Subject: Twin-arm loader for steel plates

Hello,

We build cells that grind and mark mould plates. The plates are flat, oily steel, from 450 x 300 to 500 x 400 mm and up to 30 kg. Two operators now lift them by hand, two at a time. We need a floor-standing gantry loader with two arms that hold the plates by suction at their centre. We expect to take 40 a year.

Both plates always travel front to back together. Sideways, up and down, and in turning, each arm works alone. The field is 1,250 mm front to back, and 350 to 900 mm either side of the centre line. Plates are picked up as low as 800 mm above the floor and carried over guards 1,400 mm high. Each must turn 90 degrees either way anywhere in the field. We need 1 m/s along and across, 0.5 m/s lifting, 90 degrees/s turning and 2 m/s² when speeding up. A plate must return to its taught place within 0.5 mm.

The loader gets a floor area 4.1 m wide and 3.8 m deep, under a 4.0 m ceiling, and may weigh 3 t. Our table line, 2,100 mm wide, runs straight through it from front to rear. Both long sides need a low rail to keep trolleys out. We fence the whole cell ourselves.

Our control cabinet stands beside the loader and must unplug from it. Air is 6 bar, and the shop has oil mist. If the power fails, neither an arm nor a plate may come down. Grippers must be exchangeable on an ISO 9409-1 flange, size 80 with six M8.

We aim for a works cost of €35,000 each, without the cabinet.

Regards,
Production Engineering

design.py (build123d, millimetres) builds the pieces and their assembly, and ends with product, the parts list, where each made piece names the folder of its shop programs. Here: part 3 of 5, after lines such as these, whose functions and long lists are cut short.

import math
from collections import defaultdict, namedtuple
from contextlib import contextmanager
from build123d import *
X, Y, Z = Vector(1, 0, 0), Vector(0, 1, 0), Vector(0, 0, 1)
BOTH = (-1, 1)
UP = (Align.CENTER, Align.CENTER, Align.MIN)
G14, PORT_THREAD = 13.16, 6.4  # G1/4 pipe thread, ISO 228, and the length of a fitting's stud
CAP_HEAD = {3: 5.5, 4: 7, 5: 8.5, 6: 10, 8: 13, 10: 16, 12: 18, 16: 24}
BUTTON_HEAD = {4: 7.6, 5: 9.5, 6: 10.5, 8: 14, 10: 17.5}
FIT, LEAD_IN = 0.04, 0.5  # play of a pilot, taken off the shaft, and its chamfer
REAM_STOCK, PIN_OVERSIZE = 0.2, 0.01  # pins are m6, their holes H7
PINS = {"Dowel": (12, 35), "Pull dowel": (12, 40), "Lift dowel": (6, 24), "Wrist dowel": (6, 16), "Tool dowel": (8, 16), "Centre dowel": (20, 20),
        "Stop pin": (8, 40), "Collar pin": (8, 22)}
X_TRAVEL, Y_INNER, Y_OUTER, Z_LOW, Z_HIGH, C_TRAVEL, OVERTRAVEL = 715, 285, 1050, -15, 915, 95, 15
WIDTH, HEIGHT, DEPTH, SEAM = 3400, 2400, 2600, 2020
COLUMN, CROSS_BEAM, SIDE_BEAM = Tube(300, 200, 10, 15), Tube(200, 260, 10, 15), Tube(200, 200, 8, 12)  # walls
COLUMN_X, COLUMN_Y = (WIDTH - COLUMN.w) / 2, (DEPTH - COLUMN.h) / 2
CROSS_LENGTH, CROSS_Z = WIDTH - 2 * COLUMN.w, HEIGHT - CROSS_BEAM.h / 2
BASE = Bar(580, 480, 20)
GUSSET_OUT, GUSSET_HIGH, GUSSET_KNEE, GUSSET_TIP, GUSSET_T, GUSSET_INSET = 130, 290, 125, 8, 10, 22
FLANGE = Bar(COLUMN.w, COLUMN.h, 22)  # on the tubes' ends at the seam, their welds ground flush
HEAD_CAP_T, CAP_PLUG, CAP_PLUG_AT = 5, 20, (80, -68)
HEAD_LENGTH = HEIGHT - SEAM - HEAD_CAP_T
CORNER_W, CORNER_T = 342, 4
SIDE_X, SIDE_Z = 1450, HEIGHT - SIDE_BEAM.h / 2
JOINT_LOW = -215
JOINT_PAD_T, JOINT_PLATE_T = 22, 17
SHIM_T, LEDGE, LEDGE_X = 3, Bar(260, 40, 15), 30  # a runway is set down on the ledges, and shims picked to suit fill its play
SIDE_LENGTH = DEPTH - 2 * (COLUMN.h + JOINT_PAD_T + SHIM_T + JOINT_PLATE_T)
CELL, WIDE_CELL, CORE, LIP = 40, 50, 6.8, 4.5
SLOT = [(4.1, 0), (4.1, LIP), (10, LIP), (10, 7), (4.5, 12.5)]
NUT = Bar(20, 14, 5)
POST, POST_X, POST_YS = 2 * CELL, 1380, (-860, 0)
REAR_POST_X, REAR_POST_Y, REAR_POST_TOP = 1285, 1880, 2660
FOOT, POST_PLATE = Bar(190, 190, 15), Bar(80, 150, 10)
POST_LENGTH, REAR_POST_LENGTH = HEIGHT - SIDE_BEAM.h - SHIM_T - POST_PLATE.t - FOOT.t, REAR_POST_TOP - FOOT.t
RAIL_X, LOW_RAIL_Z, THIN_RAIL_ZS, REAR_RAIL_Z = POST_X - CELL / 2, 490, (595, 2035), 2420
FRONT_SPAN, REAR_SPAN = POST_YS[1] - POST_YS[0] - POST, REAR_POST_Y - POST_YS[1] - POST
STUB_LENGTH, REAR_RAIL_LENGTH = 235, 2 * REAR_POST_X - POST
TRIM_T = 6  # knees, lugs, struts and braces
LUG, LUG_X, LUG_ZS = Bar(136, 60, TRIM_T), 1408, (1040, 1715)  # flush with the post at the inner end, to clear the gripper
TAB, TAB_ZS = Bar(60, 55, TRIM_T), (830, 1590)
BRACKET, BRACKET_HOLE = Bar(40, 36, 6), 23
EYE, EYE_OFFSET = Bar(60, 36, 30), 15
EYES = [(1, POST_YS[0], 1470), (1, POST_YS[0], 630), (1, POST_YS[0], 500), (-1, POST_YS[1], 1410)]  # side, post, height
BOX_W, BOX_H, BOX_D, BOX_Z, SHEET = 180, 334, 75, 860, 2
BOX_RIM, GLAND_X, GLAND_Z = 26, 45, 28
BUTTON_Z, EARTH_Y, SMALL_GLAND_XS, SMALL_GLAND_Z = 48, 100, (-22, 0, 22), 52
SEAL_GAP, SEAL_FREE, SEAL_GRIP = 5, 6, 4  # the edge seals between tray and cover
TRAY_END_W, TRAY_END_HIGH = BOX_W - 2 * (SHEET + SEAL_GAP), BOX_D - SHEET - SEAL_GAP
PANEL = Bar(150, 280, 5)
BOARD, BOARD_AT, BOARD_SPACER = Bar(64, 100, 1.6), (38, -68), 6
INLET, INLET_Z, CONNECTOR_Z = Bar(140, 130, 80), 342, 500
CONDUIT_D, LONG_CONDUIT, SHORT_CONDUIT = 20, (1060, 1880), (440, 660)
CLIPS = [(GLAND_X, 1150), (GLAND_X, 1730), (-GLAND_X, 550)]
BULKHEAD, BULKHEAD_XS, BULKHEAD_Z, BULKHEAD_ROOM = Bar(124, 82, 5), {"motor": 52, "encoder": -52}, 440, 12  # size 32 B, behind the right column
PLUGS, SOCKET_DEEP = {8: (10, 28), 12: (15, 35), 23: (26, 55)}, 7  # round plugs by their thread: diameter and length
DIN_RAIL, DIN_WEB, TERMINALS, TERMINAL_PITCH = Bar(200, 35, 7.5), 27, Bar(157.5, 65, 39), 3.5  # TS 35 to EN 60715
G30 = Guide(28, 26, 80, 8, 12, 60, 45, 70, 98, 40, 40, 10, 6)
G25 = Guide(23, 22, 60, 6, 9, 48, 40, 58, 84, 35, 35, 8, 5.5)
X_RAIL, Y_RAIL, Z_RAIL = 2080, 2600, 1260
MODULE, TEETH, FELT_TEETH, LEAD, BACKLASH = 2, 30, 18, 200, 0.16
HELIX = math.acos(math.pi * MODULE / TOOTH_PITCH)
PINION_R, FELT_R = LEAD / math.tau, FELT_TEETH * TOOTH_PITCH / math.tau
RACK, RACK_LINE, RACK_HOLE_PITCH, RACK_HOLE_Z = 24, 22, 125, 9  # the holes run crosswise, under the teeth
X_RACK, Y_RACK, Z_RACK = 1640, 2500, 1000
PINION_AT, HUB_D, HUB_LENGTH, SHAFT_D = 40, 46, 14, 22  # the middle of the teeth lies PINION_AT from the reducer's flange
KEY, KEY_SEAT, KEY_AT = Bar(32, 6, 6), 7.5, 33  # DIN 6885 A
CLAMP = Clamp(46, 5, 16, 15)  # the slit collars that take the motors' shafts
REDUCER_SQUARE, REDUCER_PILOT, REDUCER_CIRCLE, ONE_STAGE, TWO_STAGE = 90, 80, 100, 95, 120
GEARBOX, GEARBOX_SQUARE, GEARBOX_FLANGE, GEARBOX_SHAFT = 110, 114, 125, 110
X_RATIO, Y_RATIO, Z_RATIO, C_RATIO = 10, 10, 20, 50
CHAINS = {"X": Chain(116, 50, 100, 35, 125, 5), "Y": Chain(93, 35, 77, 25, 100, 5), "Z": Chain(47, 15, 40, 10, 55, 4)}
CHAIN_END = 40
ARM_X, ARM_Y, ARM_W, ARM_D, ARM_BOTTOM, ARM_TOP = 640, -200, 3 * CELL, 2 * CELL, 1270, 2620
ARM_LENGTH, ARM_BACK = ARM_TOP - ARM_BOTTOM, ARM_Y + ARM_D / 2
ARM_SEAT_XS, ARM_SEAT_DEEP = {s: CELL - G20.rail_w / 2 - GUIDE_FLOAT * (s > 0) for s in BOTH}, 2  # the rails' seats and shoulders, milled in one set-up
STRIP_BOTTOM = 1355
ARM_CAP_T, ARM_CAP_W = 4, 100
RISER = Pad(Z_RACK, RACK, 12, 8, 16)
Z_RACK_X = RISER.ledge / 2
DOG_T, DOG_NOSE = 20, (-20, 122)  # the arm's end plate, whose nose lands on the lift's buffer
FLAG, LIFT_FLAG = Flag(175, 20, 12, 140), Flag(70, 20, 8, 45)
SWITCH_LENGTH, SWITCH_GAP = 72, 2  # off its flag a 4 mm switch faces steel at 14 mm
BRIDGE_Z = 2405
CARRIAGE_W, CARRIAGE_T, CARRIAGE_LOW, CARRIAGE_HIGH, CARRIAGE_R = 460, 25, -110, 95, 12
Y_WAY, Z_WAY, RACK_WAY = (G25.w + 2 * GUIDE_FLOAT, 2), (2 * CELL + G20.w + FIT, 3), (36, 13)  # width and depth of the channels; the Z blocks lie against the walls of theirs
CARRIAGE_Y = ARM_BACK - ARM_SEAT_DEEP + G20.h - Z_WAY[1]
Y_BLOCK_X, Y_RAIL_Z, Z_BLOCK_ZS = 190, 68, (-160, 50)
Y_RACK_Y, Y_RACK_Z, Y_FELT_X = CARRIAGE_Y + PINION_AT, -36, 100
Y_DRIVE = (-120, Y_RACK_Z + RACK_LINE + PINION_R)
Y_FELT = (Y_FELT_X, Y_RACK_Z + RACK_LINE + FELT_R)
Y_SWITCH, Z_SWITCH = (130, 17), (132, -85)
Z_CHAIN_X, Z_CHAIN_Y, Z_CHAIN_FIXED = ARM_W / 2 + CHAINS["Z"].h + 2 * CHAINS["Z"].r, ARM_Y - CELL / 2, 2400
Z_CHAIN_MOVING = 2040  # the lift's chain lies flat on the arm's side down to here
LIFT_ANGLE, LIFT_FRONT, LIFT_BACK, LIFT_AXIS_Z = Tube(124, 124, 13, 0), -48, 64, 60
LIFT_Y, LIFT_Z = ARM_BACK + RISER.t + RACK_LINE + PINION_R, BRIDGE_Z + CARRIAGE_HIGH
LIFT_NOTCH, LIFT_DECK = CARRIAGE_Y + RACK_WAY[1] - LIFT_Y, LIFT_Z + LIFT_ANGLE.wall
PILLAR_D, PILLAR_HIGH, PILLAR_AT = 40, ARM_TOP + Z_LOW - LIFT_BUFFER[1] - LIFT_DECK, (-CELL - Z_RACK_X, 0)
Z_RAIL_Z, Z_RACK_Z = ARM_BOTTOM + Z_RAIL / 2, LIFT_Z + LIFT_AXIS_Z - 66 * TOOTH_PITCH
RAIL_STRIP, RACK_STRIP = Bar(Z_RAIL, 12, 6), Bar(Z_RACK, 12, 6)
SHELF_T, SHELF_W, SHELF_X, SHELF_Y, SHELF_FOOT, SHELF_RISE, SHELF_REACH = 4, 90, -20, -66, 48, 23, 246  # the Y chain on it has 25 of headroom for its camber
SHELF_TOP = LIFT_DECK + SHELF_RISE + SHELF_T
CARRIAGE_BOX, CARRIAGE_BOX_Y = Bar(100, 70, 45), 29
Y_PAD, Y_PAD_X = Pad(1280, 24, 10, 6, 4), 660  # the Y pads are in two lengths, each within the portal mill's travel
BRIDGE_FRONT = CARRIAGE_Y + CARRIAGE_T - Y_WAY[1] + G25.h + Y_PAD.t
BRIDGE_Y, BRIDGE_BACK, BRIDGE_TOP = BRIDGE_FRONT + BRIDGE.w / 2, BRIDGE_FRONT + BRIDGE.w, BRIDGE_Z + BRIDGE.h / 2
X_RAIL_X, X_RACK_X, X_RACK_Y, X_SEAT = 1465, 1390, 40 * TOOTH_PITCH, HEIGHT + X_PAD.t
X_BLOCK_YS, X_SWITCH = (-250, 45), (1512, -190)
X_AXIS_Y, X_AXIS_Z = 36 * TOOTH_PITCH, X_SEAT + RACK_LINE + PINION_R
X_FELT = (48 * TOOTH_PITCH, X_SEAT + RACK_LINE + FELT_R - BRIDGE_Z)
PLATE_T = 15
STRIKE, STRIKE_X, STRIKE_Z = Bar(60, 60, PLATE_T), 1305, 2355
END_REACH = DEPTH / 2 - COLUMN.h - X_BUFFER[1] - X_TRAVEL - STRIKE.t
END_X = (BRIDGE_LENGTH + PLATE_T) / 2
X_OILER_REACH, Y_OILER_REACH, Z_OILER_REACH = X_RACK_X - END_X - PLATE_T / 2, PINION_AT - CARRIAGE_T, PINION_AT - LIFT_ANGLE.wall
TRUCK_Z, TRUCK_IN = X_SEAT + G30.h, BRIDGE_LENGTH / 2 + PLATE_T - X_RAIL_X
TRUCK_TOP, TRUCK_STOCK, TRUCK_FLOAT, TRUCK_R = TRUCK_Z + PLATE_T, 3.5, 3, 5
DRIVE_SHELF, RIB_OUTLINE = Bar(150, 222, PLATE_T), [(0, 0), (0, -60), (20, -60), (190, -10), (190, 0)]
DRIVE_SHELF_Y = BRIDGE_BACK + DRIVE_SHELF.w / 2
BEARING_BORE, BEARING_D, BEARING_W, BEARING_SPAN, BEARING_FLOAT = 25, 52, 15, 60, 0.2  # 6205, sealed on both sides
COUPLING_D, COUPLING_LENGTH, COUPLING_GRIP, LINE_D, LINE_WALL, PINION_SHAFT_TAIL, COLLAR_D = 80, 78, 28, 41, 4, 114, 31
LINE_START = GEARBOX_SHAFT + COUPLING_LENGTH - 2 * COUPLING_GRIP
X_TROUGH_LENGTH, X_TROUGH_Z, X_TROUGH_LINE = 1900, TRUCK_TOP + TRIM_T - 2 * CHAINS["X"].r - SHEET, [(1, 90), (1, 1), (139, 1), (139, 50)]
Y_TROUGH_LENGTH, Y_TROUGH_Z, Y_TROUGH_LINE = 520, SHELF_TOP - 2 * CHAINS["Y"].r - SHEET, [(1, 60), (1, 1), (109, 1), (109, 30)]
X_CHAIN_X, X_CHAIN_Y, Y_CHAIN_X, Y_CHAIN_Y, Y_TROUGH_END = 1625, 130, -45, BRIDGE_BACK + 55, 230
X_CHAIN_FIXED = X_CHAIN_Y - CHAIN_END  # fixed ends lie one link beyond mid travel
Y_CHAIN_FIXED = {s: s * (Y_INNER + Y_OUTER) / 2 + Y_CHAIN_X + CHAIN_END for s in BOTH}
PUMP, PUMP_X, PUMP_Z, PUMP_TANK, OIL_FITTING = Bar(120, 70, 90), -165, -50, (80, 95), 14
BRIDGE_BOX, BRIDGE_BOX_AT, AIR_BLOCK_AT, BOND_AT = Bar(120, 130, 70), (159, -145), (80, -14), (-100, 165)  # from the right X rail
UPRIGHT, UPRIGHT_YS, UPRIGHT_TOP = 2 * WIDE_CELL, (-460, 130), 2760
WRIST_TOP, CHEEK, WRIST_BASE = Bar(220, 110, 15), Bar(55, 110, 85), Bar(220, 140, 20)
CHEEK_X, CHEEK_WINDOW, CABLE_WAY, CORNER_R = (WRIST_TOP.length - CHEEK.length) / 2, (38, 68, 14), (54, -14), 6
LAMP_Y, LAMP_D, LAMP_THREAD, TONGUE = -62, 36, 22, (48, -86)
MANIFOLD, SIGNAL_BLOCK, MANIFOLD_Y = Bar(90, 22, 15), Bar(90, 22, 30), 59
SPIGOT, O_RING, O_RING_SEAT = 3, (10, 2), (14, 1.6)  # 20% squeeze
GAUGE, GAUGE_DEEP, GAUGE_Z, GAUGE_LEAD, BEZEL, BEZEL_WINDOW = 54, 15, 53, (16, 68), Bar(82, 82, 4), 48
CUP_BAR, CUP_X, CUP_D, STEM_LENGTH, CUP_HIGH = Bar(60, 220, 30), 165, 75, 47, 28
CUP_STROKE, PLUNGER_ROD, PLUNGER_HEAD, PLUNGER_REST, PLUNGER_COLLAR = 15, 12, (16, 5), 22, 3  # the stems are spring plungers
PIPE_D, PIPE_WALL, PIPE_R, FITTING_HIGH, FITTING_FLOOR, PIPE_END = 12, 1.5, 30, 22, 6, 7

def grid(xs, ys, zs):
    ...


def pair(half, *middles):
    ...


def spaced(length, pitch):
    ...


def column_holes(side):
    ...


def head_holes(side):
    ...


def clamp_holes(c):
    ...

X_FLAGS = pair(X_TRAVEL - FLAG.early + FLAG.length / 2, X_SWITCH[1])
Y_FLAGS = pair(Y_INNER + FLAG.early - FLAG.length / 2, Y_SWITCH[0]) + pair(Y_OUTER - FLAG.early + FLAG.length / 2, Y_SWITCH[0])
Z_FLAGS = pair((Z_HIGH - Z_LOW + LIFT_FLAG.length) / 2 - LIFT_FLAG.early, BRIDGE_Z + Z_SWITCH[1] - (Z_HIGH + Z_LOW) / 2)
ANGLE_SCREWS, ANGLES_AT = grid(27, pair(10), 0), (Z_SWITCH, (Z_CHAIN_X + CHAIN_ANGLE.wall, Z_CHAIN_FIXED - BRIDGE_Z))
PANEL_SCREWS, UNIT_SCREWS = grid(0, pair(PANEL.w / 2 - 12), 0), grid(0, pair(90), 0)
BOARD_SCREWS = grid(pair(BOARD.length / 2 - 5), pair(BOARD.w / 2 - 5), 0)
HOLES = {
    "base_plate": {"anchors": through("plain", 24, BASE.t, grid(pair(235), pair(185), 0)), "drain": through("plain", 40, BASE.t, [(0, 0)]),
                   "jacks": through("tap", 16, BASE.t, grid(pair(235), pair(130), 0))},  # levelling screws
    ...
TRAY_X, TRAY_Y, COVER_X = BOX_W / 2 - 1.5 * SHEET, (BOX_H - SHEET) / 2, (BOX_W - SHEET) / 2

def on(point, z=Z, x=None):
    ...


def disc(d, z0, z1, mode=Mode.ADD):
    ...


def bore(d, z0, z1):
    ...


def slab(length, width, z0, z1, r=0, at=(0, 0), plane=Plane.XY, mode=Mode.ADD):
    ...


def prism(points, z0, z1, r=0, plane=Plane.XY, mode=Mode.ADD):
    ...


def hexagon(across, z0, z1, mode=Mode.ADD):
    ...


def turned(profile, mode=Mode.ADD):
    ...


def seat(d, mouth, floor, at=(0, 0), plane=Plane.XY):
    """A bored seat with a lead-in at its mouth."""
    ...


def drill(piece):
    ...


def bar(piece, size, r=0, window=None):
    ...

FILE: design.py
def make_slot_nut(d, cell=CELL):
    """Its origin lies in the profile's face."""
    k = cell / CELL
    with BuildPart() as p:
        slab(NUT.length, k * NUT.w, -k * (LIP + NUT.t), -k * LIP)
        slab(NUT.length, k * 7.8, -k * LIP, -1)
        bore(d, -k * (LIP + NUT.t), 0)
    return p.part


def make_slot_strip():
    half = [(4.1, 0), (4.1, LIP), (4.7, LIP), (3.6, LIP + 2), (3.1, LIP + 2), (3.1, 1)]
    with BuildPart() as p:
        prism(half + [(-x, y) for x, y in half[::-1]], 0, ARM_TOP - STRIP_BOTTOM)
    return p.part


# ---- Bought: electrics and air

def make_chain_end(kind):
    c = CHAINS[kind]
    with BuildPart() as p:
        slab(CHAIN_END, c.w, 0, c.h)
        slab(CHAIN_END, c.inner_w, (c.h - c.inner_h) / 2, c.h, mode=Mode.SUBTRACT)
        with Locations(*grid(0, pair(c.inner_w / 3), 0)):
            Box(6, 3, c.h, align=UP, mode=Mode.SUBTRACT)  # slots for the ties that relieve the cables
        drill(f"{kind.lower()}_chain_end")
    return p.part


def make_chain(kind):
    """Of its links only the first, which never leaves its place, is drawn solid; lay_chain draws the rest"""
    c = CHAINS[kind]
    with BuildPart() as p:
        slab(CHAIN_END / 2, c.w, 0, c.h)  # crossbars
        for y in pair((c.w + c.inner_w) / 4):
            slab(CHAIN_END, (c.w - c.inner_w) / 2, 0, c.h, at=(0, y))
        slab(CHAIN_END, c.inner_w, *pair(c.inner_h / 2, c.h / 2), mode=Mode.SUBTRACT)
    return p.part


def make_plug(d):
    across, length = PLUGS[d]
    with BuildPart() as p:
        disc(d, 1 - SOCKET_DEEP, 0)
        disc(across, 0, 0.35 * length)  # coupling ring
        disc(across - 2, 0, length)
    return p.part


def make_bulkhead():
    with BuildPart() as p:
        slab(BULKHEAD.length, BULKHEAD.w, 0, BULKHEAD.t, 5)
        slab(94, 80, 0, 33, 6)  # housing
        slab(92, 78, 33, 110, 8)  # hood
        for y in pair(42):
            slab(70, 8, 22, 48, 2, (0, y))  # locking levers
        with Locations(on((-46, 0, 75), -X)):
            disc(50, 0, 14)  # screened entry of the cabinet's cables
        bore(66, 0, BULKHEAD_ROOM)
        drill("bulkhead")
    return p.part


def make_edge_seal():
    middle = (0, BOX_H / 2 - SEAL_GAP + SEAL_FREE / 2)
    with BuildPart() as p:
        slab(TRAY_END_W + 2 * SEAL_FREE, SEAL_FREE, 0, TRAY_END_HIGH + SEAL_FREE, at=middle)
        fillet(p.edges().filter_by(Axis.Y).group_by(Axis.Z)[-1], 2 * SHEET)
        slab(TRAY_END_W - 2 * SEAL_GRIP, SEAL_FREE, 0, TRAY_END_HIGH - SEAL_GRIP, at=middle, mode=Mode.SUBTRACT)
        slab(TRAY_END_W, SEAL_FREE, 0, SEAL_GAP, at=middle, mode=Mode.SUBTRACT)
        slab(TRAY_END_W, SHEET, 0, TRAY_END_HIGH, at=(0, TRAY_Y), mode=Mode.SUBTRACT)
    return p.part


def make_earth_lug():
    with BuildPart() as p:
        disc(11, 0, 1)
        slab(16, 5, 0, 1, at=(8, 0))
        slab(8, 5, 0, 5, at=(14, 0))  # crimp barrel
        bore(6.4, 0, 1)
    return p.part


def make_o_ring():
    with BuildPart() as p:
        Torus(sum(O_RING) / 2, O_RING[1] / 2)
    return p.part


def make_proximity_switch():
    with BuildPart() as p:
        disc(12, 0, SWITCH_LENGTH)
        disc(11, SWITCH_LENGTH, SWITCH_LENGTH + 10)  # M12 plug
    return p.part


def make_light_barrier():
    with BuildPart() as p:
        slab(EYE.length, EYE.w, 0, EYE.t, 3)
        slab(2, EYE.w - 12, 6, EYE.t - 6, at=(-EYE.length / 2, 0), mode=Mode.SUBTRACT)  # lens
        drill("light_barrier")
    return p.part


def make_junction_box(piece, size):
    with BuildPart() as p:
        slab(size.length, size.w, 0, size.t - 7, 5)
        slab(size.length - 2, size.w - 2, 0, size.t - 6, 4)
        slab(size.length, size.w, size.t - 6, size.t, 5)
        drill(piece)
    return p.part


def make_din_rail():
    brim, web, high = DIN_RAIL.w / 2, DIN_WEB / 2, DIN_RAIL.t
    half = [(web, 0), (web, high - 1), (brim, high - 1), (brim, high), (web - 1, high), (web - 1, 1)]
    with BuildPart() as p:
        prism(half + [(-x, z) for x, z in half[::-1]], *pair(DIN_RAIL.length / 2), plane=Plane.XZ)
        drill("din_rail")
    return p.part


def make_terminal_strip():
    with BuildPart() as p:
        slab(TERMINALS.w, TERMINALS.length, 4, 14)
        with Locations(*grid(0, spaced(TERMINALS.length, TERMINAL_PITCH), 4)):
            Box(TERMINALS.w, TERMINAL_PITCH - 0.4, TERMINALS.t, align=UP)
        slab(DIN_RAIL.w, DIN_RAIL.length, DIN_RAIL.t - 1, DIN_RAIL.t, mode=Mode.SUBTRACT)  # the feet grip the rail's brims
        slab(DIN_RAIL.w - 1.2, DIN_RAIL.length, 0, DIN_RAIL.t, mode=Mode.SUBTRACT)
    return p.part


def make_grommet(row, inside):
    """It lines the holes of this row; its rim lies on z = 0."""
    rim = row.depth / 5
    with BuildPart() as p:
        disc(row.d, -row.depth, 0)
        disc(1.25 * row.d, 0, rim)
        disc(row.d + 1, -row.depth - rim, -row.depth)
        bore(inside, -row.depth - rim, rim)
    return p.part


def make_oil_fitting():
    with BuildPart() as p:
        disc(6, -4.5, 0)
        hexagon(10, 0, OIL_FITTING)
        bore(2.5, -4.5, OIL_FITTING)
    return p.part


def make_grease_pump():
    d, high = PUMP_TANK
    with BuildPart() as p:
        slab(PUMP.length + 40, 30, 0, 6, 5)
        slab(PUMP.length, PUMP.w, 0, PUMP.t, 6)
        with Locations(on((0, PUMP.w / 2, PUMP.t / 2), Y)):
            disc(d, 0, high)  # tank
            disc(d + 4, high - 10, high)  # lid
        drill("grease_pump")
    return p.part


def make_air_regulator():
    with BuildPart() as p:
        slab(35, 200, 0, 4)
        slab(42, 50, 4, 46, 4)
        with Locations(on((0, 0, 25), Y)):
            disc(34, 0, 78)  # filter bowl
            disc(28, -60, 0)  # knob
        drill("air_regulator")
    return p.part


def make_air_inlet():
    with BuildPart() as p:
        slab(40, 170, 0, 6, 5)
        slab(INLET.length, INLET.w, 0, INLET.t, 5)
        with Locations(on((-GLAND_X, -INLET.w / 2, GLAND_Z), -Y)):
            bore(25, -12, 0)
        drill("air_inlet")
    return p.part


def make_connector():
    with BuildPart() as p:
        slab(68, 32, 0, 6, 4)
        slab(36, 32, 0, 50, 4)
        disc(30, 50, 110)
        drill("connector")
    return p.part


def make_gland(d, across, high, inside):
    with BuildPart() as p:
        disc(d, -10, 0)
        hexagon(across, 0, 6)
        disc(across - 1, 6, high)
        fillet(p.edges().sort_by(Axis.Z)[-1], 3)
        bore(inside, -10, high)
    return p.part


def make_blanking_plug(d, across):
    with BuildPart() as p:
        disc(d, -10, 0)
        hexagon(across, 0, 4)
    return p.part


def make_nut(d, across, high=5, collar=0):
    with BuildPart() as p:
        hexagon(across, 0, high)
        disc(0.9 * across, 0, high + collar)
        bore(d, 0, high + collar)
    return p.part


def make_clinch_nut():
    with BuildPart() as p:
        disc(7.9, 0, 2)
        disc(5.4, -0.9, 0)
        bore(4, -0.9, 2)
    return p.part


def make_conduit_clip():
    with BuildPart() as p:
        slab(46, 16, 0, 6, 3, (10, 0))
        slab(26, 16, 0, GLAND_Z + 13)
        with Locations(on((0, 0, GLAND_Z), Y)):
            bore(CONDUIT_D, -8, 8)
        drill("conduit_clip")
    return p.part


def make_stop_button():
    with BuildPart() as p:
        turned([(0, -38), (10, -38), (10, -14), (11, -14), (11, 0), (15, 0), (15, 10), (9, 10), (9, 18), (20, 18), (20, 26), (14, 31), (0, 32)])
    return p.part


def make_grip_lamp():
    with BuildPart() as p:
        disc(LAMP_D, 0, 36)
        fillet(p.edges().sort_by(Axis.Z)[-1], 5)
        disc(LAMP_THREAD, -WRIST_TOP.t - 12, 0)
    return p.part


def make_lamp_socket():
    with BuildPart() as p:
        disc(LAMP_D, 0, 52)
        fillet(p.edges().sort_by(Axis.Z)[-1], 5)
        bore(LAMP_THREAD, 0, 14)
    return p.part


def make_air_distributor():
    return bar("air_distributor", MANIFOLD, 3)


def make_signal_distributor():
    return bar("signal_distributor", SIGNAL_BLOCK, 2)


def make_ejector():
    with BuildPart() as p:
        slab(30, 84, 0, 8, 3)
        slab(26, 56, 8, 50, 4)
        with Locations(on((0, 0, 34), Y)):
            disc(38, -28, 28)  # valve coil and silencer
        bore(8, 0, 30)
        drill("ejector")
    return p.part


def make_vacuum_switch():
    with BuildPart() as p:
        slab(GAUGE - 0.4, GAUGE - 0.4, -GAUGE_DEEP, 0, CORNER_R)
        slab(BEZEL_WINDOW - 1, BEZEL_WINDOW - 1, 0, BEZEL.t - 1, 2)
    return p.part


def make_pipe_fitting():
    with BuildPart() as p:
        disc(G14, -PORT_THREAD, 0)
        hexagon(19, 0, 8)
        disc(18, 8, FITTING_HIGH)
        bore(8, -PORT_THREAD, FITTING_HIGH)
        seat(PIPE_D, FITTING_HIGH, FITTING_FLOOR)
    return p.part


def make_cup_stem():
    end = STEM_LENGTH - PLUNGER_COLLAR - CUP_STROKE
    with BuildPart() as p:
        disc(G14, -PORT_THREAD, 0)
        hexagon(22, 0, 7)
        disc(20, 7, end)
        bore(6, -PORT_THREAD, end)
        bore(PLUNGER_HEAD[0] + FIT, PLUNGER_REST - PLUNGER_HEAD[1] - CUP_STROKE, PLUNGER_REST)  # its spring and seal aren't drawn
        bore(PLUNGER_ROD + FIT, PLUNGER_REST, end)
    return p.part


def make_cup_plunger():
    start = PLUNGER_REST - PLUNGER_HEAD[1]
    with BuildPart() as p:
        disc(PLUNGER_HEAD[0], start, PLUNGER_REST)
        disc(PLUNGER_ROD, start, STEM_LENGTH)
        hexagon(19, STEM_LENGTH - PLUNGER_COLLAR, STEM_LENGTH)
        disc(G14, STEM_LENGTH, STEM_LENGTH + PORT_THREAD)
        bore(6, start, STEM_LENGTH + PORT_THREAD)
    return p.part


def make_side_stop():
    with BuildPart() as p:
        disc(28, 36, 62)
        fillet(p.edges().filter_by(GeomType.CIRCLE), 6)
        disc(12, 0, 36)
        hexagon(17, 0, 7)
        disc(8, -14, 0)
    return p.part


def make_suction_cup():
    r = CUP_D / 2
    with BuildPart() as p:
        turned([(G14 / 2, 0), (14, 0), (14, 10), (r - 8, 17), (r, CUP_HIGH - 4), (r, CUP_HIGH), (r - 2, CUP_HIGH), (r - 11, 22), (3, 18), (3, 9), (G14 / 2, 9)])
    return p.part


# ---- Bought: screws and pins

def make_cap_screw(d, length):
    with BuildPart() as p:
        disc(d, -length, 0)
        disc(CAP_HEAD[d], 0, d)
        hexagon(0.8 * d, 0.45 * d, d, Mode.SUBTRACT)
    return p.part


def make_button_screw(d, length):
    r, high = BUTTON_HEAD[d] / 2, 0.55 * d
    with BuildPart() as p:
        turned([(0, -length), (d / 2, -length), (d / 2, 0), (r, 0), (r, 0.15 * high), (0.9 * r, 0.4 * high), (0.42 * r, high), (0, high)])
        hexagon(0.6 * d, 0.4 * high, high, Mode.SUBTRACT)
    return p.part


def make_countersunk_screw(d, length):
    with BuildPart() as p:
        turned([(0, -length), (d / 2, -length), (d / 2, -0.62 * d), (1.12 * d, 0), (0, 0)])
        hexagon(0.6 * d, -0.44 * d, 0, Mode.SUBTRACT)
    return p.part


def make_set_screw(d, length):
    with BuildPart() as p:
        disc(d, -length, 0)
        hexagon(d / 2, -0.4 * length, 0, Mode.SUBTRACT)
    return p.part


def make_dowel(name):
    d, length = PINS[name]
    with BuildPart() as p:
        disc(d + PIN_OVERSIZE, 0, length)
        chamfer(p.edges().filter_by(GeomType.CIRCLE), d / 10)
        drill(folder(name))
    return p.part


# ---- Where each copy lies, what it moves with, and how it goes in

at, bodies, slotted = defaultdict(list), defaultdict(list), {}
order, joins, joints, couples, stops, drives, tools, cables, mounted = ([] for _ in range(9))
benches = [order]


def spot(place, point):
    return (place * Pos(point)).position


def heading(place, way):
    return spot(place, way) - place.position


def standing(middle, x_dir, t):
    """The place of a plate that stands upright, by the middle of its thickness."""
    return on(Vector(middle) - x_dir.cross(Z) * t / 2, x_dir.cross(Z), x_dir)


def new(name, place, body):
    at[name].append(place)
    bodies[body].append(f"{name}-{len(at[name])}")
    return bodies[body][-1]


def step(copies, way=None, travel=0, **more):
    benches[-1].append({"put": copies, **({"from": way, "travel": travel} if travel else {}), **more})


def put(name, place, body, way=None, travel=0, to=(), by="weld"):
    copies = [new(name, p, body) for p in (place if isinstance(place, list) else [place])]
    step(copies, way, travel)
    joins.extend([c, other, by] for c in copies for other in to)
    return copies if isinstance(place, list) else copies[0]


def unit(parts, way=None, travel=0, **more):
    copies = [new(*part) for part in parts]
    step(copies, way, travel, **more)
    return copies


@contextmanager
def group(name, way=None, travel=0, **more):
    benches.append([])
    yield
    steps = benches.pop()
    benches[-1].append({"group": name, "steps": steps})
    step(["@" + name], way, travel, **more)


def mouths(place, row, side=None):
    """The holes of a row, seen from the given side."""
    flip = side is not None and heading(place, row.out).dot(side) < 0
    return [place * on(Vector(p) - row.out * (row.depth if flip else row.sink), -row.out if flip else row.out) for p in row.points]


def screws(head, length, place, row, body, side=None, reach=2):
    seats = mouths(place, row, side)
    return put(f"{head} screw M{int(row.d)}x{length}", seats, body, heading(seats[0], Z), length + row.sink + reach)


def dowels(name, place, row, body, host, proud=0, side=None):
    """They are pressed into their host until they stand so proud of the row's mouths."""
    seats, length = mouths(place, row, side), PINS[name][1]
    return put(name, [mouth * Pos(0, 0, proud - length) for mouth in seats], body, heading(seats[0], Z), length + 5, [host], "press")


def plug_in(piece, place, body):
    for name, row in HOLES[piece].items():
        if name != "screws":
            put(f"Plug M{row.d}", mouths(place, row), body, heading(place, row.out), 12)


def put_profile(name, place, length, body):
    """A profile, and the step in which its slot nuts slide in from one end."""
    copy = put(name, place, body)
    step([], heading(place, Z), length + NUT.length)
    slotted[copy] = (benches[-1][-1]["put"], heading(place, Z))
    return copy

def into_slot(host, place, row, side, body, nut="Slot nut M8", head="Button", length=16, reach=2):
    nuts, along = slotted[host]
    nuts.extend(new(nut, on(mouth.position - side * row.depth, side, along), body) for mouth in mouths(place, row, side))
    screws(head, length, place, row, body, side, reach)


def hinge(name, carrier, place):
    joints.append({"name": name, "type": "hinge", "on": carrier, "moves": name, "at": place.position, "axis": heading(place, Z)})


def rolls(name, slide, way, place, radius, between):
    """A wheel whose x points at the rack, and whose carrier goes that way along it."""
    couples.append({"follows": name, "drive": slide, "ratio": -heading(place, Y).dot(way) * math.degrees(1 / radius), "between": between})


def thrust(torque, ratio, efficiency):
    return round(torque * ratio * efficiency / PINION_R * 100) * 10


def erect_column(sx, sy):
    foot = Vector(sx * COLUMN_X, sy * COLUMN_Y, 0)
    seam = Pos(foot + Z * (SEAM - FLANGE.t))
    with group(f"column {sx} {sy}", Z, 100):
        base = put("Base plate", Pos(foot), "frame")
        column = put("Rear column" if sy > 0 else "Right column" if sx > 0 else "Left column", Pos(foot + Z * BASE.t), "frame", Z, 30, [base])
        for name, out, half, wide in [("Side gusset", s * X, COLUMN.w / 2, COLUMN.h) for s in BOTH] + [("Front gusset", s * Y, COLUMN.h / 2, COLUMN.w) for s in BOTH]:
            put(name, [standing(foot + out * half + out.cross(Z) * d + Z * BASE.t, out, GUSSET_T) for d in pair(wide / 2 - GUSSET_INSET)], "frame", out, 160, [base, column])
        flange = put("Column flange", seam, "frame", Z, 40, [column])
    dowels("Dowel", seam, HOLES["column_flange"]["dowels"], "frame", flange, 15)
    screws("Set", 20, Pos(foot), HOLES["base_plate"]["jacks"], "frame")
    if sy < 0:
        put("Column grommet", mouths(Pos(foot + Z * BASE.t), column_holes(sx)["looms"]), "frame", sx * X, 20)
    mounted.append(base)


def anchor_columns():
    """The frame is bolted up and levelled first."""
    for foot in at["Base plate"]:
        mounted.extend(put("Column anchor", [foot * Pos(x, y) for x, y, _ in HOLES["base_plate"]["anchors"].points], "frame", Z, 40))


def erect_portal(sy):
    middle = Rot(Z=90 + 90 * sy) * Pos(0, -COLUMN_Y)
    heads = {s: middle * Pos(s * COLUMN_X, 0, SEAM) for s in BOTH}
    with group(f"portal {sy}", Z, 100):
        beam = put("Cross beam", middle * Pos(0, 0, CROSS_Z), "frame")
        pads = {}
        for s, place in heads.items():
            out = -s * sy * X
            head = put("Right head" if s > 0 else "Left head", place, "frame", out, 50, [beam])
            put("Head flange", place, "frame", -Z, 40, [head])
            pad = standing(out * SIDE_X + (0, sy * (DEPTH / 2 - COLUMN.h - JOINT_PAD_T / 2), SIDE_Z), out, JOINT_PAD_T)
            pads[-s * sy] = put("Joint pad", pad, "frame", -sy * Y, 30, [head, beam])
            ledge = on(out * (SIDE_X + LEDGE_X) + (0, sy * (DEPTH / 2 - COLUMN.h - LEDGE.w / 2), SIDE_Z + JOINT_LOW - LEDGE.t), Z, -sy * X)
            put("Joint ledge", ledge, "frame", -Z, 20)
            screws("Countersunk", 30, ledge, HOLES["joint_ledge"]["screws"], "frame")
    for s, place in heads.items():
        screws("Cap", 40, place, HOLES["head_flange"]["bolts"], "frame")
        put("Head grommet", mouths(place, head_holes(s)["looms"]), "frame", -sy * Y, 40)
        if sy < 0:
            unit([("Column grommet", *mouths(place, head_holes(s)["hose"]), "frame")], path=[s * X * 30, Z * 150])
        corner = standing(place.position + sy * Y * (COLUMN.h + CORNER_T) / 2, -s * sy * X, CORNER_T)
        put("Corner plate", corner, "frame", sy * Y, 30)
        screws("Button", 16, corner, HOLES["corner_plate"]["screws"], "frame", sy * Y)
        cap = on(place.position + Z * (HEAD_LENGTH + HEAD_CAP_T * (s < 0)), s * Z, -s * sy * X)
        put("Head cap", cap, "frame", Z, 30)
        screws("Cap", 12, cap, HOLES["head_cap"]["screws"], "frame", Z)
        put("Cap plug", mouths(cap, HOLES["head_cap"]["plug"], Z), "frame", Z, 15)
    buffers = put("X buffer", mouths(middle * Pos(0, 0, CROSS_Z), HOLES["cross_beam"]["buffers"]), "frame", -sy * Y, 60)
    stops.append({"joint": "X", "at": sy * X_TRAVEL, "between": [f"Strike pad-{1 + (sy > 0)}", buffers[sy > 0]]})
    return pads


def erect_runway(s, pads):
    place = Pos(s * SIDE_X, 0, SIDE_Z)
    ends = {sy: standing((s * SIDE_X, sy * (SIDE_LENGTH + JOINT_PLATE_T) / 2, SIDE_Z), s * X, JOINT_PLATE_T) for sy in BOTH}
    with group(f"runway {s}", Z, 400):
        beam = put("Right side beam" if s > 0 else "Left side beam", place, "frame")
        put("X pad", on((s * (X_RAIL_X - G30.rail_w / 2), 0, HEIGHT), Z, -s * Y), "frame", Z, 30, [beam])
        put("X rack pad", on((s * (X_RACK_X + RACK / 2), X_RACK_Y, HEIGHT), Z, s * Y), "frame", Z, 30, [beam])
        for sy, end in ends.items():
            put("Joint plate", end, "frame", sy * Y, 30, [beam])
    for sy, end in ends.items():
        put("Joint shim", standing((s * SIDE_X, sy * ((SIDE_LENGTH + SHIM_T) / 2 + JOINT_PLATE_T), SIDE_Z), s * X, SHIM_T), "frame", Z, 340)
        screws("Cap", 40, end, HOLES["joint_plate"]["bolts"], "frame", -sy * Y)
        dowels("Pull dowel", end, HOLES["joint_plate"]["dowels"], "frame", pads[sy][s], side=-sy * Y)
    rail = on((s * X_RAIL_X, 0, X_SEAT), Z, Y)
    put("X rail", rail, "frame", Z, 30)
    screws("Cap", 25, rail, HOLES["x_rail"]["screws"], "frame")
    line = on((s * X_RACK_X, X_RACK_Y, X_SEAT), Z, -s * Y)
    rack = put("X rack", line, "frame", Z, 30)
    screws("Cap", 30, line, HOLES["x_rack"]["screws"], "frame")
    for sy, y in zip(BOTH, X_BLOCK_YS):
        put("X block", on((s * X_RAIL_X, y, X_SEAT), Z, -sy * Y), "bridge", sy * Y, X_RAIL / 2 - abs(y) + G30.length)
    if s > 0:
        trough = Pos(SIDE_X + SIDE_BEAM.w / 2, 0, X_TROUGH_Z)
        put("X trough", trough, "frame", X, 200)
        screws("Button", 10, trough, HOLES["x_trough"]["screws"], "frame")
        fit_chain_end("X", on((X_CHAIN_X, X_CHAIN_FIXED, X_TROUGH_Z + SHEET), Z, Y), "frame", 16, SHEET, fixed=True)
        for y in X_FLAGS:
            fit_flag(on((X_SWITCH[0], y, HEIGHT), Z, Y), "frame")
    return rack


def fit_chain_end(kind, place, body, length, sheet=0, fixed=False):
    """The chain comes with its fixed end. On thin sheet the screws take lock nuts."""
    row = HOLES[folder(f"{kind} chain end")]["screws"]
    unit([(f"{kind} chain end", place, body)] + [(f"{kind} chain", place * Pos(CHAIN_END, 0), body)] * fixed, heading(place, Z), 100)
    screws("Countersunk", length, place, row, body, reach=40)
    if sheet:
        put("Lock nut M5", [place * on((x, y, -sheet), -Z) for x, y, _ in row.points], body, heading(place, -Z), 15)


def fit_switch(mouth, to_flag, body):
    """Its thread sets the gap and the nut locks it. It marks home and the braking zone: an axis that enters that too fast gets an emergency stop."""
    put("Proximity switch", mouth * Pos(0, 0, SWITCH_GAP - to_flag), body, heading(mouth, Z), 80)
    put("Switch nut", mouth, body, heading(mouth, Z), 30)


def fit_flag(place, body):
    put("Switch flag", place, body, heading(place, Z), 60)
    screws("Countersunk", 18, place, HOLES["switch_flag"]["screws"], body)


def erect_post(s, x, y, rear=False):
    place = on((s * x, y, 0), Z, s * X)
    sleeve, top = Pos(s * x, y, FOOT.t), place * Pos(0, 0, FOOT.t + POST_LENGTH)
    with group(f"post {s} {y}", -s * X, 300):
        foot = put("Foot plate", place, "frame")
        put("Foot sleeve", sleeve, "frame", Z, 20, [foot])
        put("Foot socket", place * Pos(0, 0, FOOT.t), "frame", Z, 200, [foot])
        with group(f"post profile {s} {y}", Z, 200):
            post = put_profile("Rear post" if rear else "Post", place * Pos(0, 0, FOOT.t), REAR_POST_LENGTH if rear else POST_LENGTH, "frame")
        screws("Countersunk", 35, place, HOLES["foot_plate"]["post"], "frame")
        put("Set screw M8x20", [sleeve * on((d, SLOT[-1][1] - CELL - 20, z), -Y) for d, _, z in HOLES["foot_sleeve"]["screws"].points], "frame", -Y, 25)
        if not rear:
            put("Post plate", top, "frame", Z, 20)
            screws("Countersunk", 30, top, HOLES["post_plate"]["post"], "frame")
    if not rear:
        put("Post shim", top * Pos(0, 0, POST_PLATE.t), "frame", -s * X, 100)
        screws("Cap", 20, top, HOLES["post_plate"]["beam"], "frame")
    anchors = [("Post anchor", place * Pos(x, y), "frame") for x, y, _ in HOLES["foot_plate"]["anchors"].points]
    mounted.extend(unit(anchors, path=[Z * 30, Y * 150, -s * X * 300]))
    return post


def fit_bracket(corner, along_rail, along_post, rail, post):
    place = on(corner, along_post, along_rail)
    put("Corner bracket", place, "frame", along_rail + along_post, 30)
    into_slot(rail, place, HOLES["corner_bracket"]["foot"], along_post, "frame", reach=BRACKET.length)
    into_slot(post, place, HOLES["corner_bracket"]["back"], along_rail, "frame", reach=BRACKET.length)


def fit_profile(name, place, length, body, way):
    with group(f"{name.lower()} {len(at[name]) + 1}", way, 150):
        return put_profile(name, place, length, body)


def erect_side_frame(s):
    posts = {y: erect_post(s, POST_X, y) for y in POST_YS}
    front, middle = POST_YS
    for name, z, high in [("Thin rail", z, CELL) for z in THIN_RAIL_ZS[::-1]] + [("Front low rail", LOW_RAIL_Z, POST)]:
        rail = fit_profile(name, on((s * RAIL_X, front + CELL, z), Y, X), FRONT_SPAN, "frame", -s * X)
        for y, way in ((front, Y), (middle, -Y)):
            fit_bracket(Vector(s * RAIL_X, y, z - high / 2) + way * CELL, way, -Z, rail, posts[y])
    rear = erect_post(s, REAR_POST_X, REAR_POST_Y, True)
    root = Vector(s * (REAR_POST_X + CELL), REAR_POST_Y - CELL / 2, LOW_RAIL_Z)
    stub = fit_profile("Rail stub", on(root, s * X, Y), STUB_LENGTH, "frame", s * X)
    fit_bracket(root - Z * CELL, s * X, -Z, stub, rear)
    rail = fit_profile("Rear low rail", on((s * RAIL_X, middle + CELL, LOW_RAIL_Z), Y, X), REAR_SPAN, "frame", Z)
    fit_bracket((s * RAIL_X, middle + CELL, LOW_RAIL_Z - CELL), Y, -Z, rail, posts[middle])
    fit_bracket((s * POST_X, REAR_POST_Y - CELL, LOW_RAIL_Z + CELL / 2), -Y, s * X, rail, stub)
    name, x, heights = ("Guard tab", POST_X + CELL / 2 + EYE_OFFSET, TAB_ZS) if s > 0 else ("Guard lug", -LUG_X, LUG_ZS)
    for z in heights:
        place = on((x, front - CELL, z), -Y, X)
        put(name, place, "frame", -Y, 30)
        into_slot(posts[front], place, HOLES[folder(name)]["screws"], -Y, "frame")
    for _, y, z in (eye for eye in EYES if eye[0] == s):
        place = on((s * (POST_X + CELL / 2 + EYE_OFFSET), y - CELL, z), -Y, s * X)
        put("Light barrier", place, "frame", -Y, 30)
        into_slot(posts[y], place, HOLES["light_barrier"]["screw"], -Y, "frame", "Slot nut M6", "Cap", 40)
    return rear


def tie_rear_posts(posts):
    rail = fit_profile("Rear rail", on((-REAR_RAIL_LENGTH / 2, REAR_POST_Y - CELL / 2, REAR_RAIL_Z), X, Y), REAR_RAIL_LENGTH, "frame", -Y)
    for s, post in posts.items():
        place = standing((s * REAR_POST_X, REAR_POST_Y - CELL - TRIM_T / 2, REAR_RAIL_Z), -s * X, TRIM_T)
        put("Knee plate", place, "frame", -Y, 30)
        into_slot(post, place, HOLES["knee_plate"]["post"], -Y, "frame")
        into_slot(rail, place, HOLES["knee_plate"]["rail"], -Y, "frame")


def fit_side_box(s):
    out = s * X

    def wall(y, z):
        return on((s * WIDTH / 2, y - COLUMN_Y, z), out, Y)

    def hang(name, place, holes=None):
        copy = put(name, place, "frame", out, 30)
        screws("Button", 16, place, HOLES[holes or folder(name)]["screws"], "frame")
        return copy

    if s > 0:
        hang("Signal connector", wall(-GLAND_X, CONNECTOR_Z), "connector")
        for name, x in zip(("Power connector", "Encoder connector"), BULKHEAD_XS.values()):
            place = on((COLUMN_X + x, COLUMN.h / 2 - COLUMN_Y, BULKHEAD_Z), Y, Z)
            put("Head grommet", place, "frame", Y, 30)
            put(name, place, "frame", Y, 30)
            screws("Cap", 12, place, HOLES["bulkhead"]["screws"], "frame")
    else:
        hang("Air inlet", wall(0, INLET_Z))
        for name, y, (low, high) in (("Long conduit", GLAND_X, LONG_CONDUIT), ("Short conduit", -GLAND_X, SHORT_CONDUIT)):
            clips = [hang("Conduit clip", wall(*clip)) for clip in CLIPS if clip[0] == y]
            put(name, Pos(spot(wall(y, low), Z * GLAND_Z)), "frame", Z, high - low, clips, "clamp")
    box, tray = wall(0, BOX_Z), on(wall(0, BOX_Z).position, out, s * Y)
    panel = box * Pos(0, 0, SHEET)
    inside, board = panel * Pos(-GLAND_X, 0, PANEL.t), on(spot(panel, (BOARD_AT[0], s * BOARD_AT[1], PANEL.t + BOARD_SPACER)), out, s * Y)
    with group(f"box {s}", out, 100):
        holes = HOLES["box_tray"]
        sheet = put("Box tray", tray, "frame")
        for end in BOTH:
            inward = heading(tray, -end * X)
            put("Clinch nut", mouths(tray, holes["cover", end], inward), "frame", inward, 10, [sheet], "press")
            put("Edge seal", tray * Rot(Z=90 - 90 * end), "frame", out, 80, [sheet], "clamp")
        for gland, plug, nut, rows, unused in (("Cable gland", "Blanking plug", "Gland nut", [("glands", end) for end in BOTH], (1, 3) if s > 0 else (0, 3)),
                                               ("Small gland", "Small plug", "Small gland nut", ["link", "leads"], () if s > 0 else (3,))):
            for k, mouth in enumerate(m for row in rows for m in mouths(tray, holes[row])):
                put(plug if k in unused else gland, mouth, "frame", heading(mouth, Z), 15)
                put(nut, mouth * Pos(0, 0, -SHEET - 5), "frame", -heading(mouth, Z), 15)
    put("Box panel", standing(spot(panel, Z * PANEL.t / 2), Y, PANEL.t), "frame", out, 100)
    lugs = [tray * on((x, y, SHEET + PANEL.t), Z, -math.copysign(1, y) * Y) for x, y, _ in PANEL_SCREWS]
    put("Earth lug", lugs, "frame", out, 100)
    put("Button screw M6x16", [lug * Pos(0, 0, 1) for lug in lugs], "frame", out, 100)
    name, length = ("DIN rail", 5) if s > 0 else ("Air regulator", 8)
    carrier = put(name, inside, "frame", out, 100)
    screws("Button", length, inside, HOLES[folder(name)]["screws"], "frame")
    if s > 0:
        put("Terminal strip", inside, "frame", out, 100, [carrier], "snap")
    put("Board spacer", [board * Pos(x, y, -BOARD_SPACER) for x, y, _ in BOARD_SCREWS], "frame", out, 100)
    put("Sensor board", board, "frame", out, 100)
    screws("Cap", 12, board, HOLES["sensor_board"]["screws"], "frame")
    with group(f"cover {s}", out, 100):
        put("Box cover", box, "frame")
        mouth, = mouths(box, HOLES["box_cover"]["button"])
        put("Stop button", mouth, "frame", Y, 45)
        put("Button nut", mouth * Pos(0, 0, -SHEET - 5), "frame", -Y, 45)
        screws("Button", 12, box, HOLES["box_cover"]["earth"], "frame")
        lug = on(spot(box, (BOX_W / 2 - SHEET, EARTH_Y, BUTTON_Z)), -Y, -s * Z)
        put("Earth lug", lug, "frame", -Y, 15)
        put("Lock nut M6", lug * Pos(0, 0, 1), "frame", -Y, 15)
    screws("Button", 8, box, HOLES["box_cover"][-1], "frame")
    screws("Button", 8, box, HOLES["box_cover"][1], "frame")


def fit_pinion(place, body):
    put("Key", place * on((-KEY_SEAT, 0, KEY_AT), -X, Z), body, heading(place, -X), 10)
    pinion = put("Pinion", place * Pos(0, 0, PINION_AT), body, heading(place, Z), 42)
    mouth, = mouths(place * Pos(0, 0, PINION_AT), HOLES["pinion"]["set screw"])
    put("Set screw M6x10", mouth * Pos(0, 0, KEY_SEAT + KEY.t + 10 - HUB_D / 2), body, heading(mouth, Z), 12)
    end = place * Pos(0, 0, PINION_AT + RACK / 2)
    put("End washer", end, body, heading(place, Z), 10)
    screws("Countersunk", 20, end, HOLES["end_washer"]["screw"], body)
    return pinion


def fit_servo(kind, axis, place, carrier, hub, length):
    """The motor's shaft is clamped in the reducer's input hub."""
    servo, rotor = unit([(f"{kind} servo", place, carrier), (f"{kind} rotor", place, f"{axis} rotor")], heading(place, -Z), 60)
    screws("Cap", length, place, HOLES[folder(f"{kind} servo")]["screws"], carrier)
    screws("Cap", CLAMP.length, place, clamp_holes(CLAMP)["head"], f"{axis} rotor", reach=60)
    joins.append([hub, rotor, "clamp"])
    hinge(f"{axis} rotor", carrier, place)
    return [servo, rotor]


def build_gear_motor(kind, axis, place, carrier, length, ratio):
    flange = place * Pos(0, 0, -length) * Rot(Z=90)
    _, hub, output = unit([(f"{kind} reducer", place, carrier), (f"{kind} sun shaft", flange, f"{axis} rotor"), (f"{kind} output shaft", place, f"{axis} pinion")])
    pinion = fit_pinion(place, f"{axis} pinion")
    hinge(f"{axis} pinion", carrier, place)
    couples.append({"follows": f"{axis} rotor", "drive": f"{axis} pinion", "ratio": ratio, "between": [hub, output], "unit": True})
    return pinion, fit_servo(kind, axis, flange, carrier, hub, 20)


def fit_oiler(kind, name, place, reach, carrier, **more):
    _, felt = unit([(f"{kind} oiler axle", place, carrier), (f"{kind} felt wheel", place * Pos(0, 0, reach), name)], heading(place, Z), 30, **more)
    hinge(name, carrier, place)
    return felt


def fit_x_drive(shelf, racks):
    middle = Pos(0, X_AXIS_Y, X_AXIS_Z)
    flange = middle * on(Y * GEARBOX_FLANGE, -Y, -Z)
    _, hub, output = unit([("X gearbox", middle, "bridge"), ("X gearbox input", flange, "X rotor"), ("X gearbox output", middle * on((0, 0, 0), X), "X shaft")], Z, 150)
    screws("Cap", 25, shelf, HOLES["drive_shelf"]["bolts"], "bridge")
    motor = fit_servo("X", "X", flange, "bridge", hub, 25)
    hinge("X shaft", "bridge", middle * on((0, 0, 0), X))
    for s in BOTH:
        out, place = middle * on((0, 0, 0), s * X, -Z), middle * on(s * X * (X_RACK_X - PINION_AT), s * X, -Z)
        with group(f"line shaft {s}", path=[s * X * (COUPLING_GRIP + 2), Z * 150]):
            line = put("Line shaft", out * Pos(0, 0, LINE_START), "X shaft")
            inner = put("Coupling", out * Pos(0, 0, GEARBOX_SHAFT - COUPLING_GRIP), "X shaft", -s * X, 35, [line], "clamp")
            outer = put("Coupling", place * on(Z * (COUPLING_GRIP - PINION_SHAFT_TAIL), -Z), "X shaft", s * X, 35, [line], "clamp")
        with group(f"cartridge {s}", s * X, 120):
            put("Bearing housing", place, "bridge")
            with group(f"pinion shaft {s}", s * X, 120):
                shaft = put("Pinion shaft", place, "X shaft")
                for z, way in ((-BEARING_SPAN, -s * X), (-BEARING_W, s * X)):
                    ring, _ = unit([("Bearing inner ring", place * Pos(0, 0, z), "X shaft"), ("Bearing outer ring", place * Pos(0, 0, z), "bridge")], way, 75)
                    joins.append([ring, shaft, "press"])
            put("Bearing cap", place, "bridge", s * X, 60)
            put("Pinion spacer", place, "X shaft", s * X, 60)
            pinion = fit_pinion(place, "X shaft")
        screws("Cap", 45, place, HOLES["bearing_cap"]["bolts"], "bridge")
        joins.extend([[inner, output, "clamp"], [outer, shaft, "clamp"]])
        oiler = on((s * (END_X + PLATE_T / 2), X_FELT[0], BRIDGE_Z + X_FELT[1]), s * X, -Z)
        put("Oil fitting", oiler * on(-Z * PLATE_T, -Z), "bridge", -s * X, 20)
        rolls(f"X oiler {s}", "X", Y, oiler, FELT_R, [fit_oiler("X", f"X oiler {s}", oiler, X_OILER_REACH, "bridge"), racks[s]])
    rolls("X shaft", "X", Y, place, PINION_R, [pinion, racks[1]])
    couples.append({"follows": "X rotor", "drive": "X shaft", "ratio": X_RATIO, "between": [hub, output], "unit": True})
    drives.append({"joint": "X", "by": motor, "rated": thrust(4.77, X_RATIO, 0.9), "peak": thrust(9, X_RATIO, 0.9), "speed": 1000})  # the drive holds the motor to 9 N m, to spare the pinions' bearings


def build_bridge(racks):
    seat_y = BRIDGE_FRONT - Y_PAD.t
    trucks = {s: on((s * X_RAIL_X, 0, TRUCK_Z + PLATE_T * (s < 0)), s * Z, s * X) for s in BOTH}
    shelf = Pos(0, DRIVE_SHELF_Y, X_AXIS_Z - GEARBOX / 2 - PLATE_T)
    joints.append({"name": "X", "type": "slide", "on": "frame", "moves": "bridge", "at": (X_RAIL_X, 0, X_SEAT), "axis": Y, "range": pair(X_TRAVEL)})
    with group("bridge", Z, 300):
        beam = put("Bridge beam", Pos(0, BRIDGE_Y, BRIDGE_Z), "bridge")
        put("Y rail pad", [on((x, BRIDGE_FRONT, BRIDGE_Z + s * (Y_RAIL_Z - G25.rail_w / 2)), -Y, s * X) for s in BOTH for x in pair(Y_PAD_X)], "bridge", -Y, 30, [beam])
        put("Y rack pad", [on((x, BRIDGE_FRONT, BRIDGE_Z + Y_RACK_Z), -Y, X) for x in pair(Y_RACK / 4)], "bridge", -Y, 30, [beam])
        shelf_copy = put("Drive shelf", shelf, "bridge", Y, 30, [beam])
        put("Shelf rib", [standing(spot(shelf, (x, -DRIVE_SHELF.w / 2, 0)), Y, GUSSET_T) for x in pair(62)], "bridge", -Z, 100, [beam, shelf_copy])
        for s in BOTH:
            end = put("Bridge end", standing((s * END_X, 0, BRIDGE_Z), Y, PLATE_T), "bridge", s * X, 30, [beam])
            put("Truck plate", trucks[s], "bridge", s * X, 30, [end])
            for sy in BOTH:
                put("Strike pad", on((s * STRIKE_X, sy * END_REACH, STRIKE_Z), sy * Y, X), "bridge", sy * Y, 30, [end])
        stop = on((0, BRIDGE_FRONT, BRIDGE_Z + Y_SWITCH[1]), -Y, X)
        put("Centre stop", stop, "bridge", -Y, 60, [beam])
        rack = Pos(0, Y_RACK_Y, BRIDGE_Z + Y_RACK_Z)
        put("Y rack", rack, "bridge", -Y, 40)
        screws("Cap", 25, rack, HOLES["y_rack"]["screws"], "bridge")
        for z in pair(Y_RAIL_Z, BRIDGE_Z):
            rail = on((0, seat_y, z), -Y, X)
            with group(f"Y guide {z}", -Y, 60):
                put("Y rail", rail, "bridge")
                blocks = [put("Y block", on((s * (ARM_X + d * Y_BLOCK_X), seat_y, z), -Y, s * d * X), f"carriage {n}", s * X, 950) for n, s in ((1, -1), (2, 1)) for d in BOTH]
            for covered in (False, True):  # the blocks are pushed aside for the screws under them
                seats = [m for m in mouths(rail, HOLES["y_rail"]["screws"]) if (abs(abs(abs(m.position.X) - ARM_X) - Y_BLOCK_X) < G25.pitch) == covered]
                step([new("Cap screw M6x20", m, "bridge") for m in seats], -Y, 35, **({"aside": {b: X * 2 * G25.pitch for b in blocks}} if covered else {}))
        for x in Y_FLAGS:
            fit_flag(stop * Pos(x, 0), "bridge")
        for x in Y_CHAIN_FIXED.values():
            trough = on((x - Y_TROUGH_END, BRIDGE_BACK, Y_TROUGH_Z), Z, Y)
            put("Y trough", trough, "bridge", Y, 40)
            screws("Button", 10, trough, HOLES["y_trough"]["screws"], "bridge")
            fit_chain_end("Y", on((x, Y_CHAIN_Y, Y_TROUGH_Z + SHEET), Z, -X), "bridge", 16, SHEET, fixed=True)
        pump = on((PUMP_X, BRIDGE_BACK, BRIDGE_Z + PUMP_Z), Y, -X)
        put("Grease pump", pump, "bridge", Y, 40)
        screws("Button", 16, pump, HOLES["grease_pump"]["screws"], "bridge")
        fit_x_drive(shelf, racks)
        for s in BOTH:
            put("Upright", [Pos(s * X_RAIL_X, y, TRUCK_TOP) for y in UPRIGHT_YS], "bridge", Z, 60)
            screws("Cap", 35, trucks[s], HOLES["truck_plate"]["uprights"], "bridge", -Z)
    for s in BOTH:
        screws("Cap", 22, trucks[s], HOLES["truck_plate"]["blocks"], "bridge", Z)
    fit_switch(Pos(*X_SWITCH, TRUCK_TOP), TRUCK_TOP - HEIGHT - FLAG.t, "bridge")
    lug = on((X_RAIL_X + BOND_AT[0], BOND_AT[1], TRUCK_TOP + TRUCK_STOCK), Z, -Y)
    put("Earth lug", lug, "bridge", Z, 20)
    put("Button screw M6x12", lug * Pos(0, 0, 1), "bridge", Z, 20)
    outrigger = Pos(X_RAIL_X, 0, TRUCK_TOP)
    box, air = outrigger * Pos(*BRIDGE_BOX_AT, TRIM_T), outrigger * Pos(*AIR_BLOCK_AT, TRIM_T)
    with group("bridge box", Z, 100):
        put("Outrigger", outrigger, "bridge")
        put("Bridge box", box, "bridge", Z, 20)
        screws("Cap", 12, outrigger, HOLES["outrigger"]["box"], "bridge")
        plug_in("bridge_box", box, "bridge")
        put("Air distributor", air, "bridge", Z, 60)
        screws("Cap", 20, air, HOLES["air_distributor"]["screws"], "bridge")
        fit_chain_end("X", on((X_CHAIN_X, X_CHAIN_Y, TRUCK_TOP + TRIM_T), Z, Y), "bridge", 16)
    screws("Cap", 20, outrigger, HOLES["outrigger"]["bolts"], "bridge")


def build_carriage(n, s):
    body, axis, x0 = f"carriage {n}", f"Y{n}", s * ARM_X
    place = on((x0, CARRIAGE_Y + CARRIAGE_T, BRIDGE_Z), -Y, X)
    holes = HOLES["carriage_plate"]
    ends = {-s: s * (Y_INNER - ARM_X), s: s * (Y_OUTER - ARM_X)}
    joints.append({"name": axis, "type": "slide", "on": "bridge", "moves": body, "at": place.position, "axis": X, "range": [ends[-1], ends[1]]})
    drive, oiler = on(spot(place, (*Y_DRIVE, CARRIAGE_T)), Y, -Z), on(spot(place, (*Y_FELT, 0)), Y, -Z)
    with group(body, path=[(X * math.tan(HELIX) - Y) * (Y_WAY[1] + 0.5), Z * 4.4, -Y * 150]):
        put("Carriage plate", place, body)
        put("Z block", [on((x0 + x, ARM_BACK - ARM_SEAT_DEEP, BRIDGE_Z + z), Y, -math.copysign(1, z) * Z) for x in pair(CELL) for z in Z_BLOCK_ZS], body, -Y, 20)
        screws("Cap", 20, place, holes["z blocks"], body)
        with group(f"{axis} drive", -Y, 70):
            pinion, motor = build_gear_motor("Y", axis, drive, body, ONE_STAGE, Y_RATIO)
        screws("Cap", 30, place, holes["reducer"], body)
        felt = fit_oiler("Y", f"{axis} oiler", oiler, Y_OILER_REACH, body)
        for d in BOTH:
            buffer, = put("Y buffer", mouths(place, holes[d]), body, d * X, 15)
            stops.append({"joint": axis, "at": ends[d], "between": [buffer, f"Bridge end-{n}" if d == s else "Centre stop-1"]})
        low_buffer, _ = put("Z buffer", mouths(place, holes["buffers"]), body, -Z, 15)
        angles = [place * on((*where, CARRIAGE_T), Z, -X) for where in ANGLES_AT]
        for name, angle in zip(("Switch angle", "Chain angle"), angles):
            put(name, angle, body, -Y, 40)
            screws("Cap", 16, angle, HOLES[folder(name)]["screws"], body)
        fit_switch(*mouths(angles[0], HOLES["switch_angle"]["switch"]), Z_SWITCH[0] - ARM_W / 2 - LIFT_FLAG.t, body)
        fit_switch(*mouths(place, holes["switch"]), BRIDGE_FRONT - FLAG.t - CARRIAGE_Y, body)
    screws("Cap", 20, place, holes["y blocks"], body, reach=15)
    fit_chain_end("Z", on((x0 + Z_CHAIN_X, Z_CHAIN_Y, Z_CHAIN_FIXED), -X, Z), body, 8, fixed=True)
    for name, wheel, where, radius in (("pinion", pinion, drive, PINION_R), ("oiler", felt, oiler, FELT_R)):
        rolls(f"{axis} {name}", axis, X, where, radius, [wheel, "Y rack-1"])
    drives.append({"joint": axis, "by": motor, "rated": thrust(2.39, Y_RATIO, 0.95), "peak": thrust(7.16, Y_RATIO, 0.95), "speed": 1000})
    return low_buffer


def build_arm(n, s, low_buffer):
    body, carriage, axis, x0 = f"arm {n}", f"carriage {n}", f"Z{n}", s * ARM_X
    joints.append({"name": axis, "type": "slide", "on": carriage, "moves": body, "at": (x0, ARM_Y, BRIDGE_Z), "axis": Z, "range": [Z_LOW, Z_HIGH]})

    def back(x, z, out=0):
        return on((x0 + x, ARM_BACK + out, z), Y, Z)

    with group(body, Z, 1300):
        arm = put_profile("Arm", Pos(x0, ARM_Y, ARM_BOTTOM), ARM_LENGTH, body)
        put("Slot strip", Pos(x0, ARM_Y - ARM_D / 2, STRIP_BOTTOM), body, Z, ARM_LENGTH, [arm], "clamp")  # its sprung legs grip the slot's lips
        put("Arm grommet", mouths(Pos(x0, ARM_Y, ARM_BOTTOM), HOLES["arm"]["cables"]), body, X, 20)
        put("Rail nut strip", [back(x, Z_RAIL_Z, -LIP - RAIL_STRIP.t) for x in pair(CELL)], body, Z, ARM_LENGTH)
        put("Rack nut strip", back(0, Z_RACK_Z, -LIP - RACK_STRIP.t), body, Z, ARM_LENGTH)
        riser, line = back(Z_RACK_X - RACK / 2, Z_RACK_Z), back(Z_RACK_X, Z_RACK_Z, RISER.t) * Rot(Z=180)
        put("Rack riser", riser, body, Y, 30)
        screws("Cap", 16, riser, HOLES["rack_riser"]["arm"], body)
        rack = put("Z rack", line, body, Y, 30)
        screws("Cap", 25, line, HOLES["z_rack"]["screws"], body)
        for rail in (back(x, Z_RAIL_Z, -ARM_SEAT_DEEP) for x in pair(CELL)):
            put("Z rail", rail, body, Y, 30)
            screws("Cap", 18, rail, HOLES["z_rail"]["screws"], body)
        for z in Z_FLAGS:
            flag = on((x0 + ARM_W / 2, ARM_Y + CELL / 2, z), X, Z)
            put("Lift flag", flag, body, X, 20)
            into_slot(arm, flag, HOLES["lift_flag"]["screws"], X, body, "Slot nut M6", "Countersunk", 18)
        chain = on((x0 + ARM_W / 2, Z_CHAIN_Y, Z_CHAIN_MOVING), X, Z)
        put("Z chain end", chain, body, X, 20)
        into_slot(arm, chain, HOLES["z_chain_end"]["screws"], X, body, "Slot nut M4", "Countersunk", 12)
    bracket, holes = Pos(x0 + Z_RACK_X, LIFT_Y, LIFT_Z), HOLES["lift_bracket"]
    drive = bracket * on((PINION_AT, 0, LIFT_AXIS_Z), -X, -Y)
    oiler = bracket * on((Z_OILER_REACH, PINION_R + FELT_R, LIFT_AXIS_Z), -X, -Y) * Rot(Z=180 / FELT_TEETH)
    with group(f"lift {n}", path=[Y * 6, Z * 200]):
        put("Lift bracket", bracket, carriage)
        with group(f"{axis} drive", X, 70):
            pinion, motor = build_gear_motor("Z", axis, drive, carriage, TWO_STAGE, Z_RATIO)
        screws("Cap", 25, bracket, holes["reducer"], carriage, -X)
        felt = fit_oiler("Z", f"{axis} oiler", oiler, Z_OILER_REACH, carriage, lead=-math.tau * FELT_R / math.tan(HELIX), at=oiler.position)
        pillar = bracket * Pos(*PILLAR_AT, LIFT_ANGLE.wall)
        put("Buffer pillar", pillar, carriage, Z, 20)
        screws("Countersunk", 30, bracket, holes["pillar"], carriage)
        high_buffer = put("Lift buffer", pillar * Pos(0, 0, PILLAR_HIGH), carriage, Z, 15)
    screws("Cap", 30, bracket, holes["bolts"], carriage)
    dowels("Lift dowel", bracket, holes["dowels"], carriage, f"Carriage plate-{n}")
    shelf, box = on((x0 + SHELF_X, SHELF_Y, LIFT_DECK), Z, Y), Pos(x0 + SHELF_X, CARRIAGE_BOX_Y, SHELF_TOP)
    with group(f"carriage box {n}", path=[Y * SHELF_FOOT, Z * 150]):
        put("Box shelf", shelf, carriage)
        put("Carriage box", box, carriage, Z, 20)
        screws("Cap", 12, shelf, HOLES["box_shelf"]["box"], carriage)
        plug_in("carriage_box", box, carriage)
        fit_chain_end("Y", Pos(x0 + Y_CHAIN_X, Y_CHAIN_Y, SHELF_TOP), carriage, 16, SHELF_T)
    screws("Cap", 12, shelf, HOLES["box_shelf"]["foot"], carriage)
    stops.append({"joint": axis, "at": Z_LOW, "between": [put("Stop dog", Pos(x0, ARM_Y, ARM_TOP), body, Z, 50), high_buffer]})
    stops.append({"joint": axis, "at": Z_HIGH, "between": [f"Wrist top-{n}", low_buffer]})
    cap = on((x0, ARM_Y, ARM_TOP + DOG_T), Z, s * X)
    with group(f"arm cap {n}", Z, 60):
        put("Arm cap", cap, body)
        put("Lifting boss", cap * Pos(0, 0, ARM_CAP_T), body, Z, 20)
        screws("Cap", 20, cap, HOLES["arm_cap"]["boss"], body)
    screws("Cap", 45, cap, HOLES["arm_cap"]["screws"], body)
    rolls(f"{axis} pinion", axis, -Z, drive, PINION_R, [pinion, rack])
    couples.append({"follows": f"{axis} oiler", "drive": f"{axis} pinion", "ratio": -TEETH / FELT_TEETH, "between": [felt, pinion]})
    drives.append({"joint": axis, "by": motor, "rated": thrust(2.39, Z_RATIO, 0.92), "peak": thrust(7.16, Z_RATIO, 0.92), "speed": 500, "brake": True})
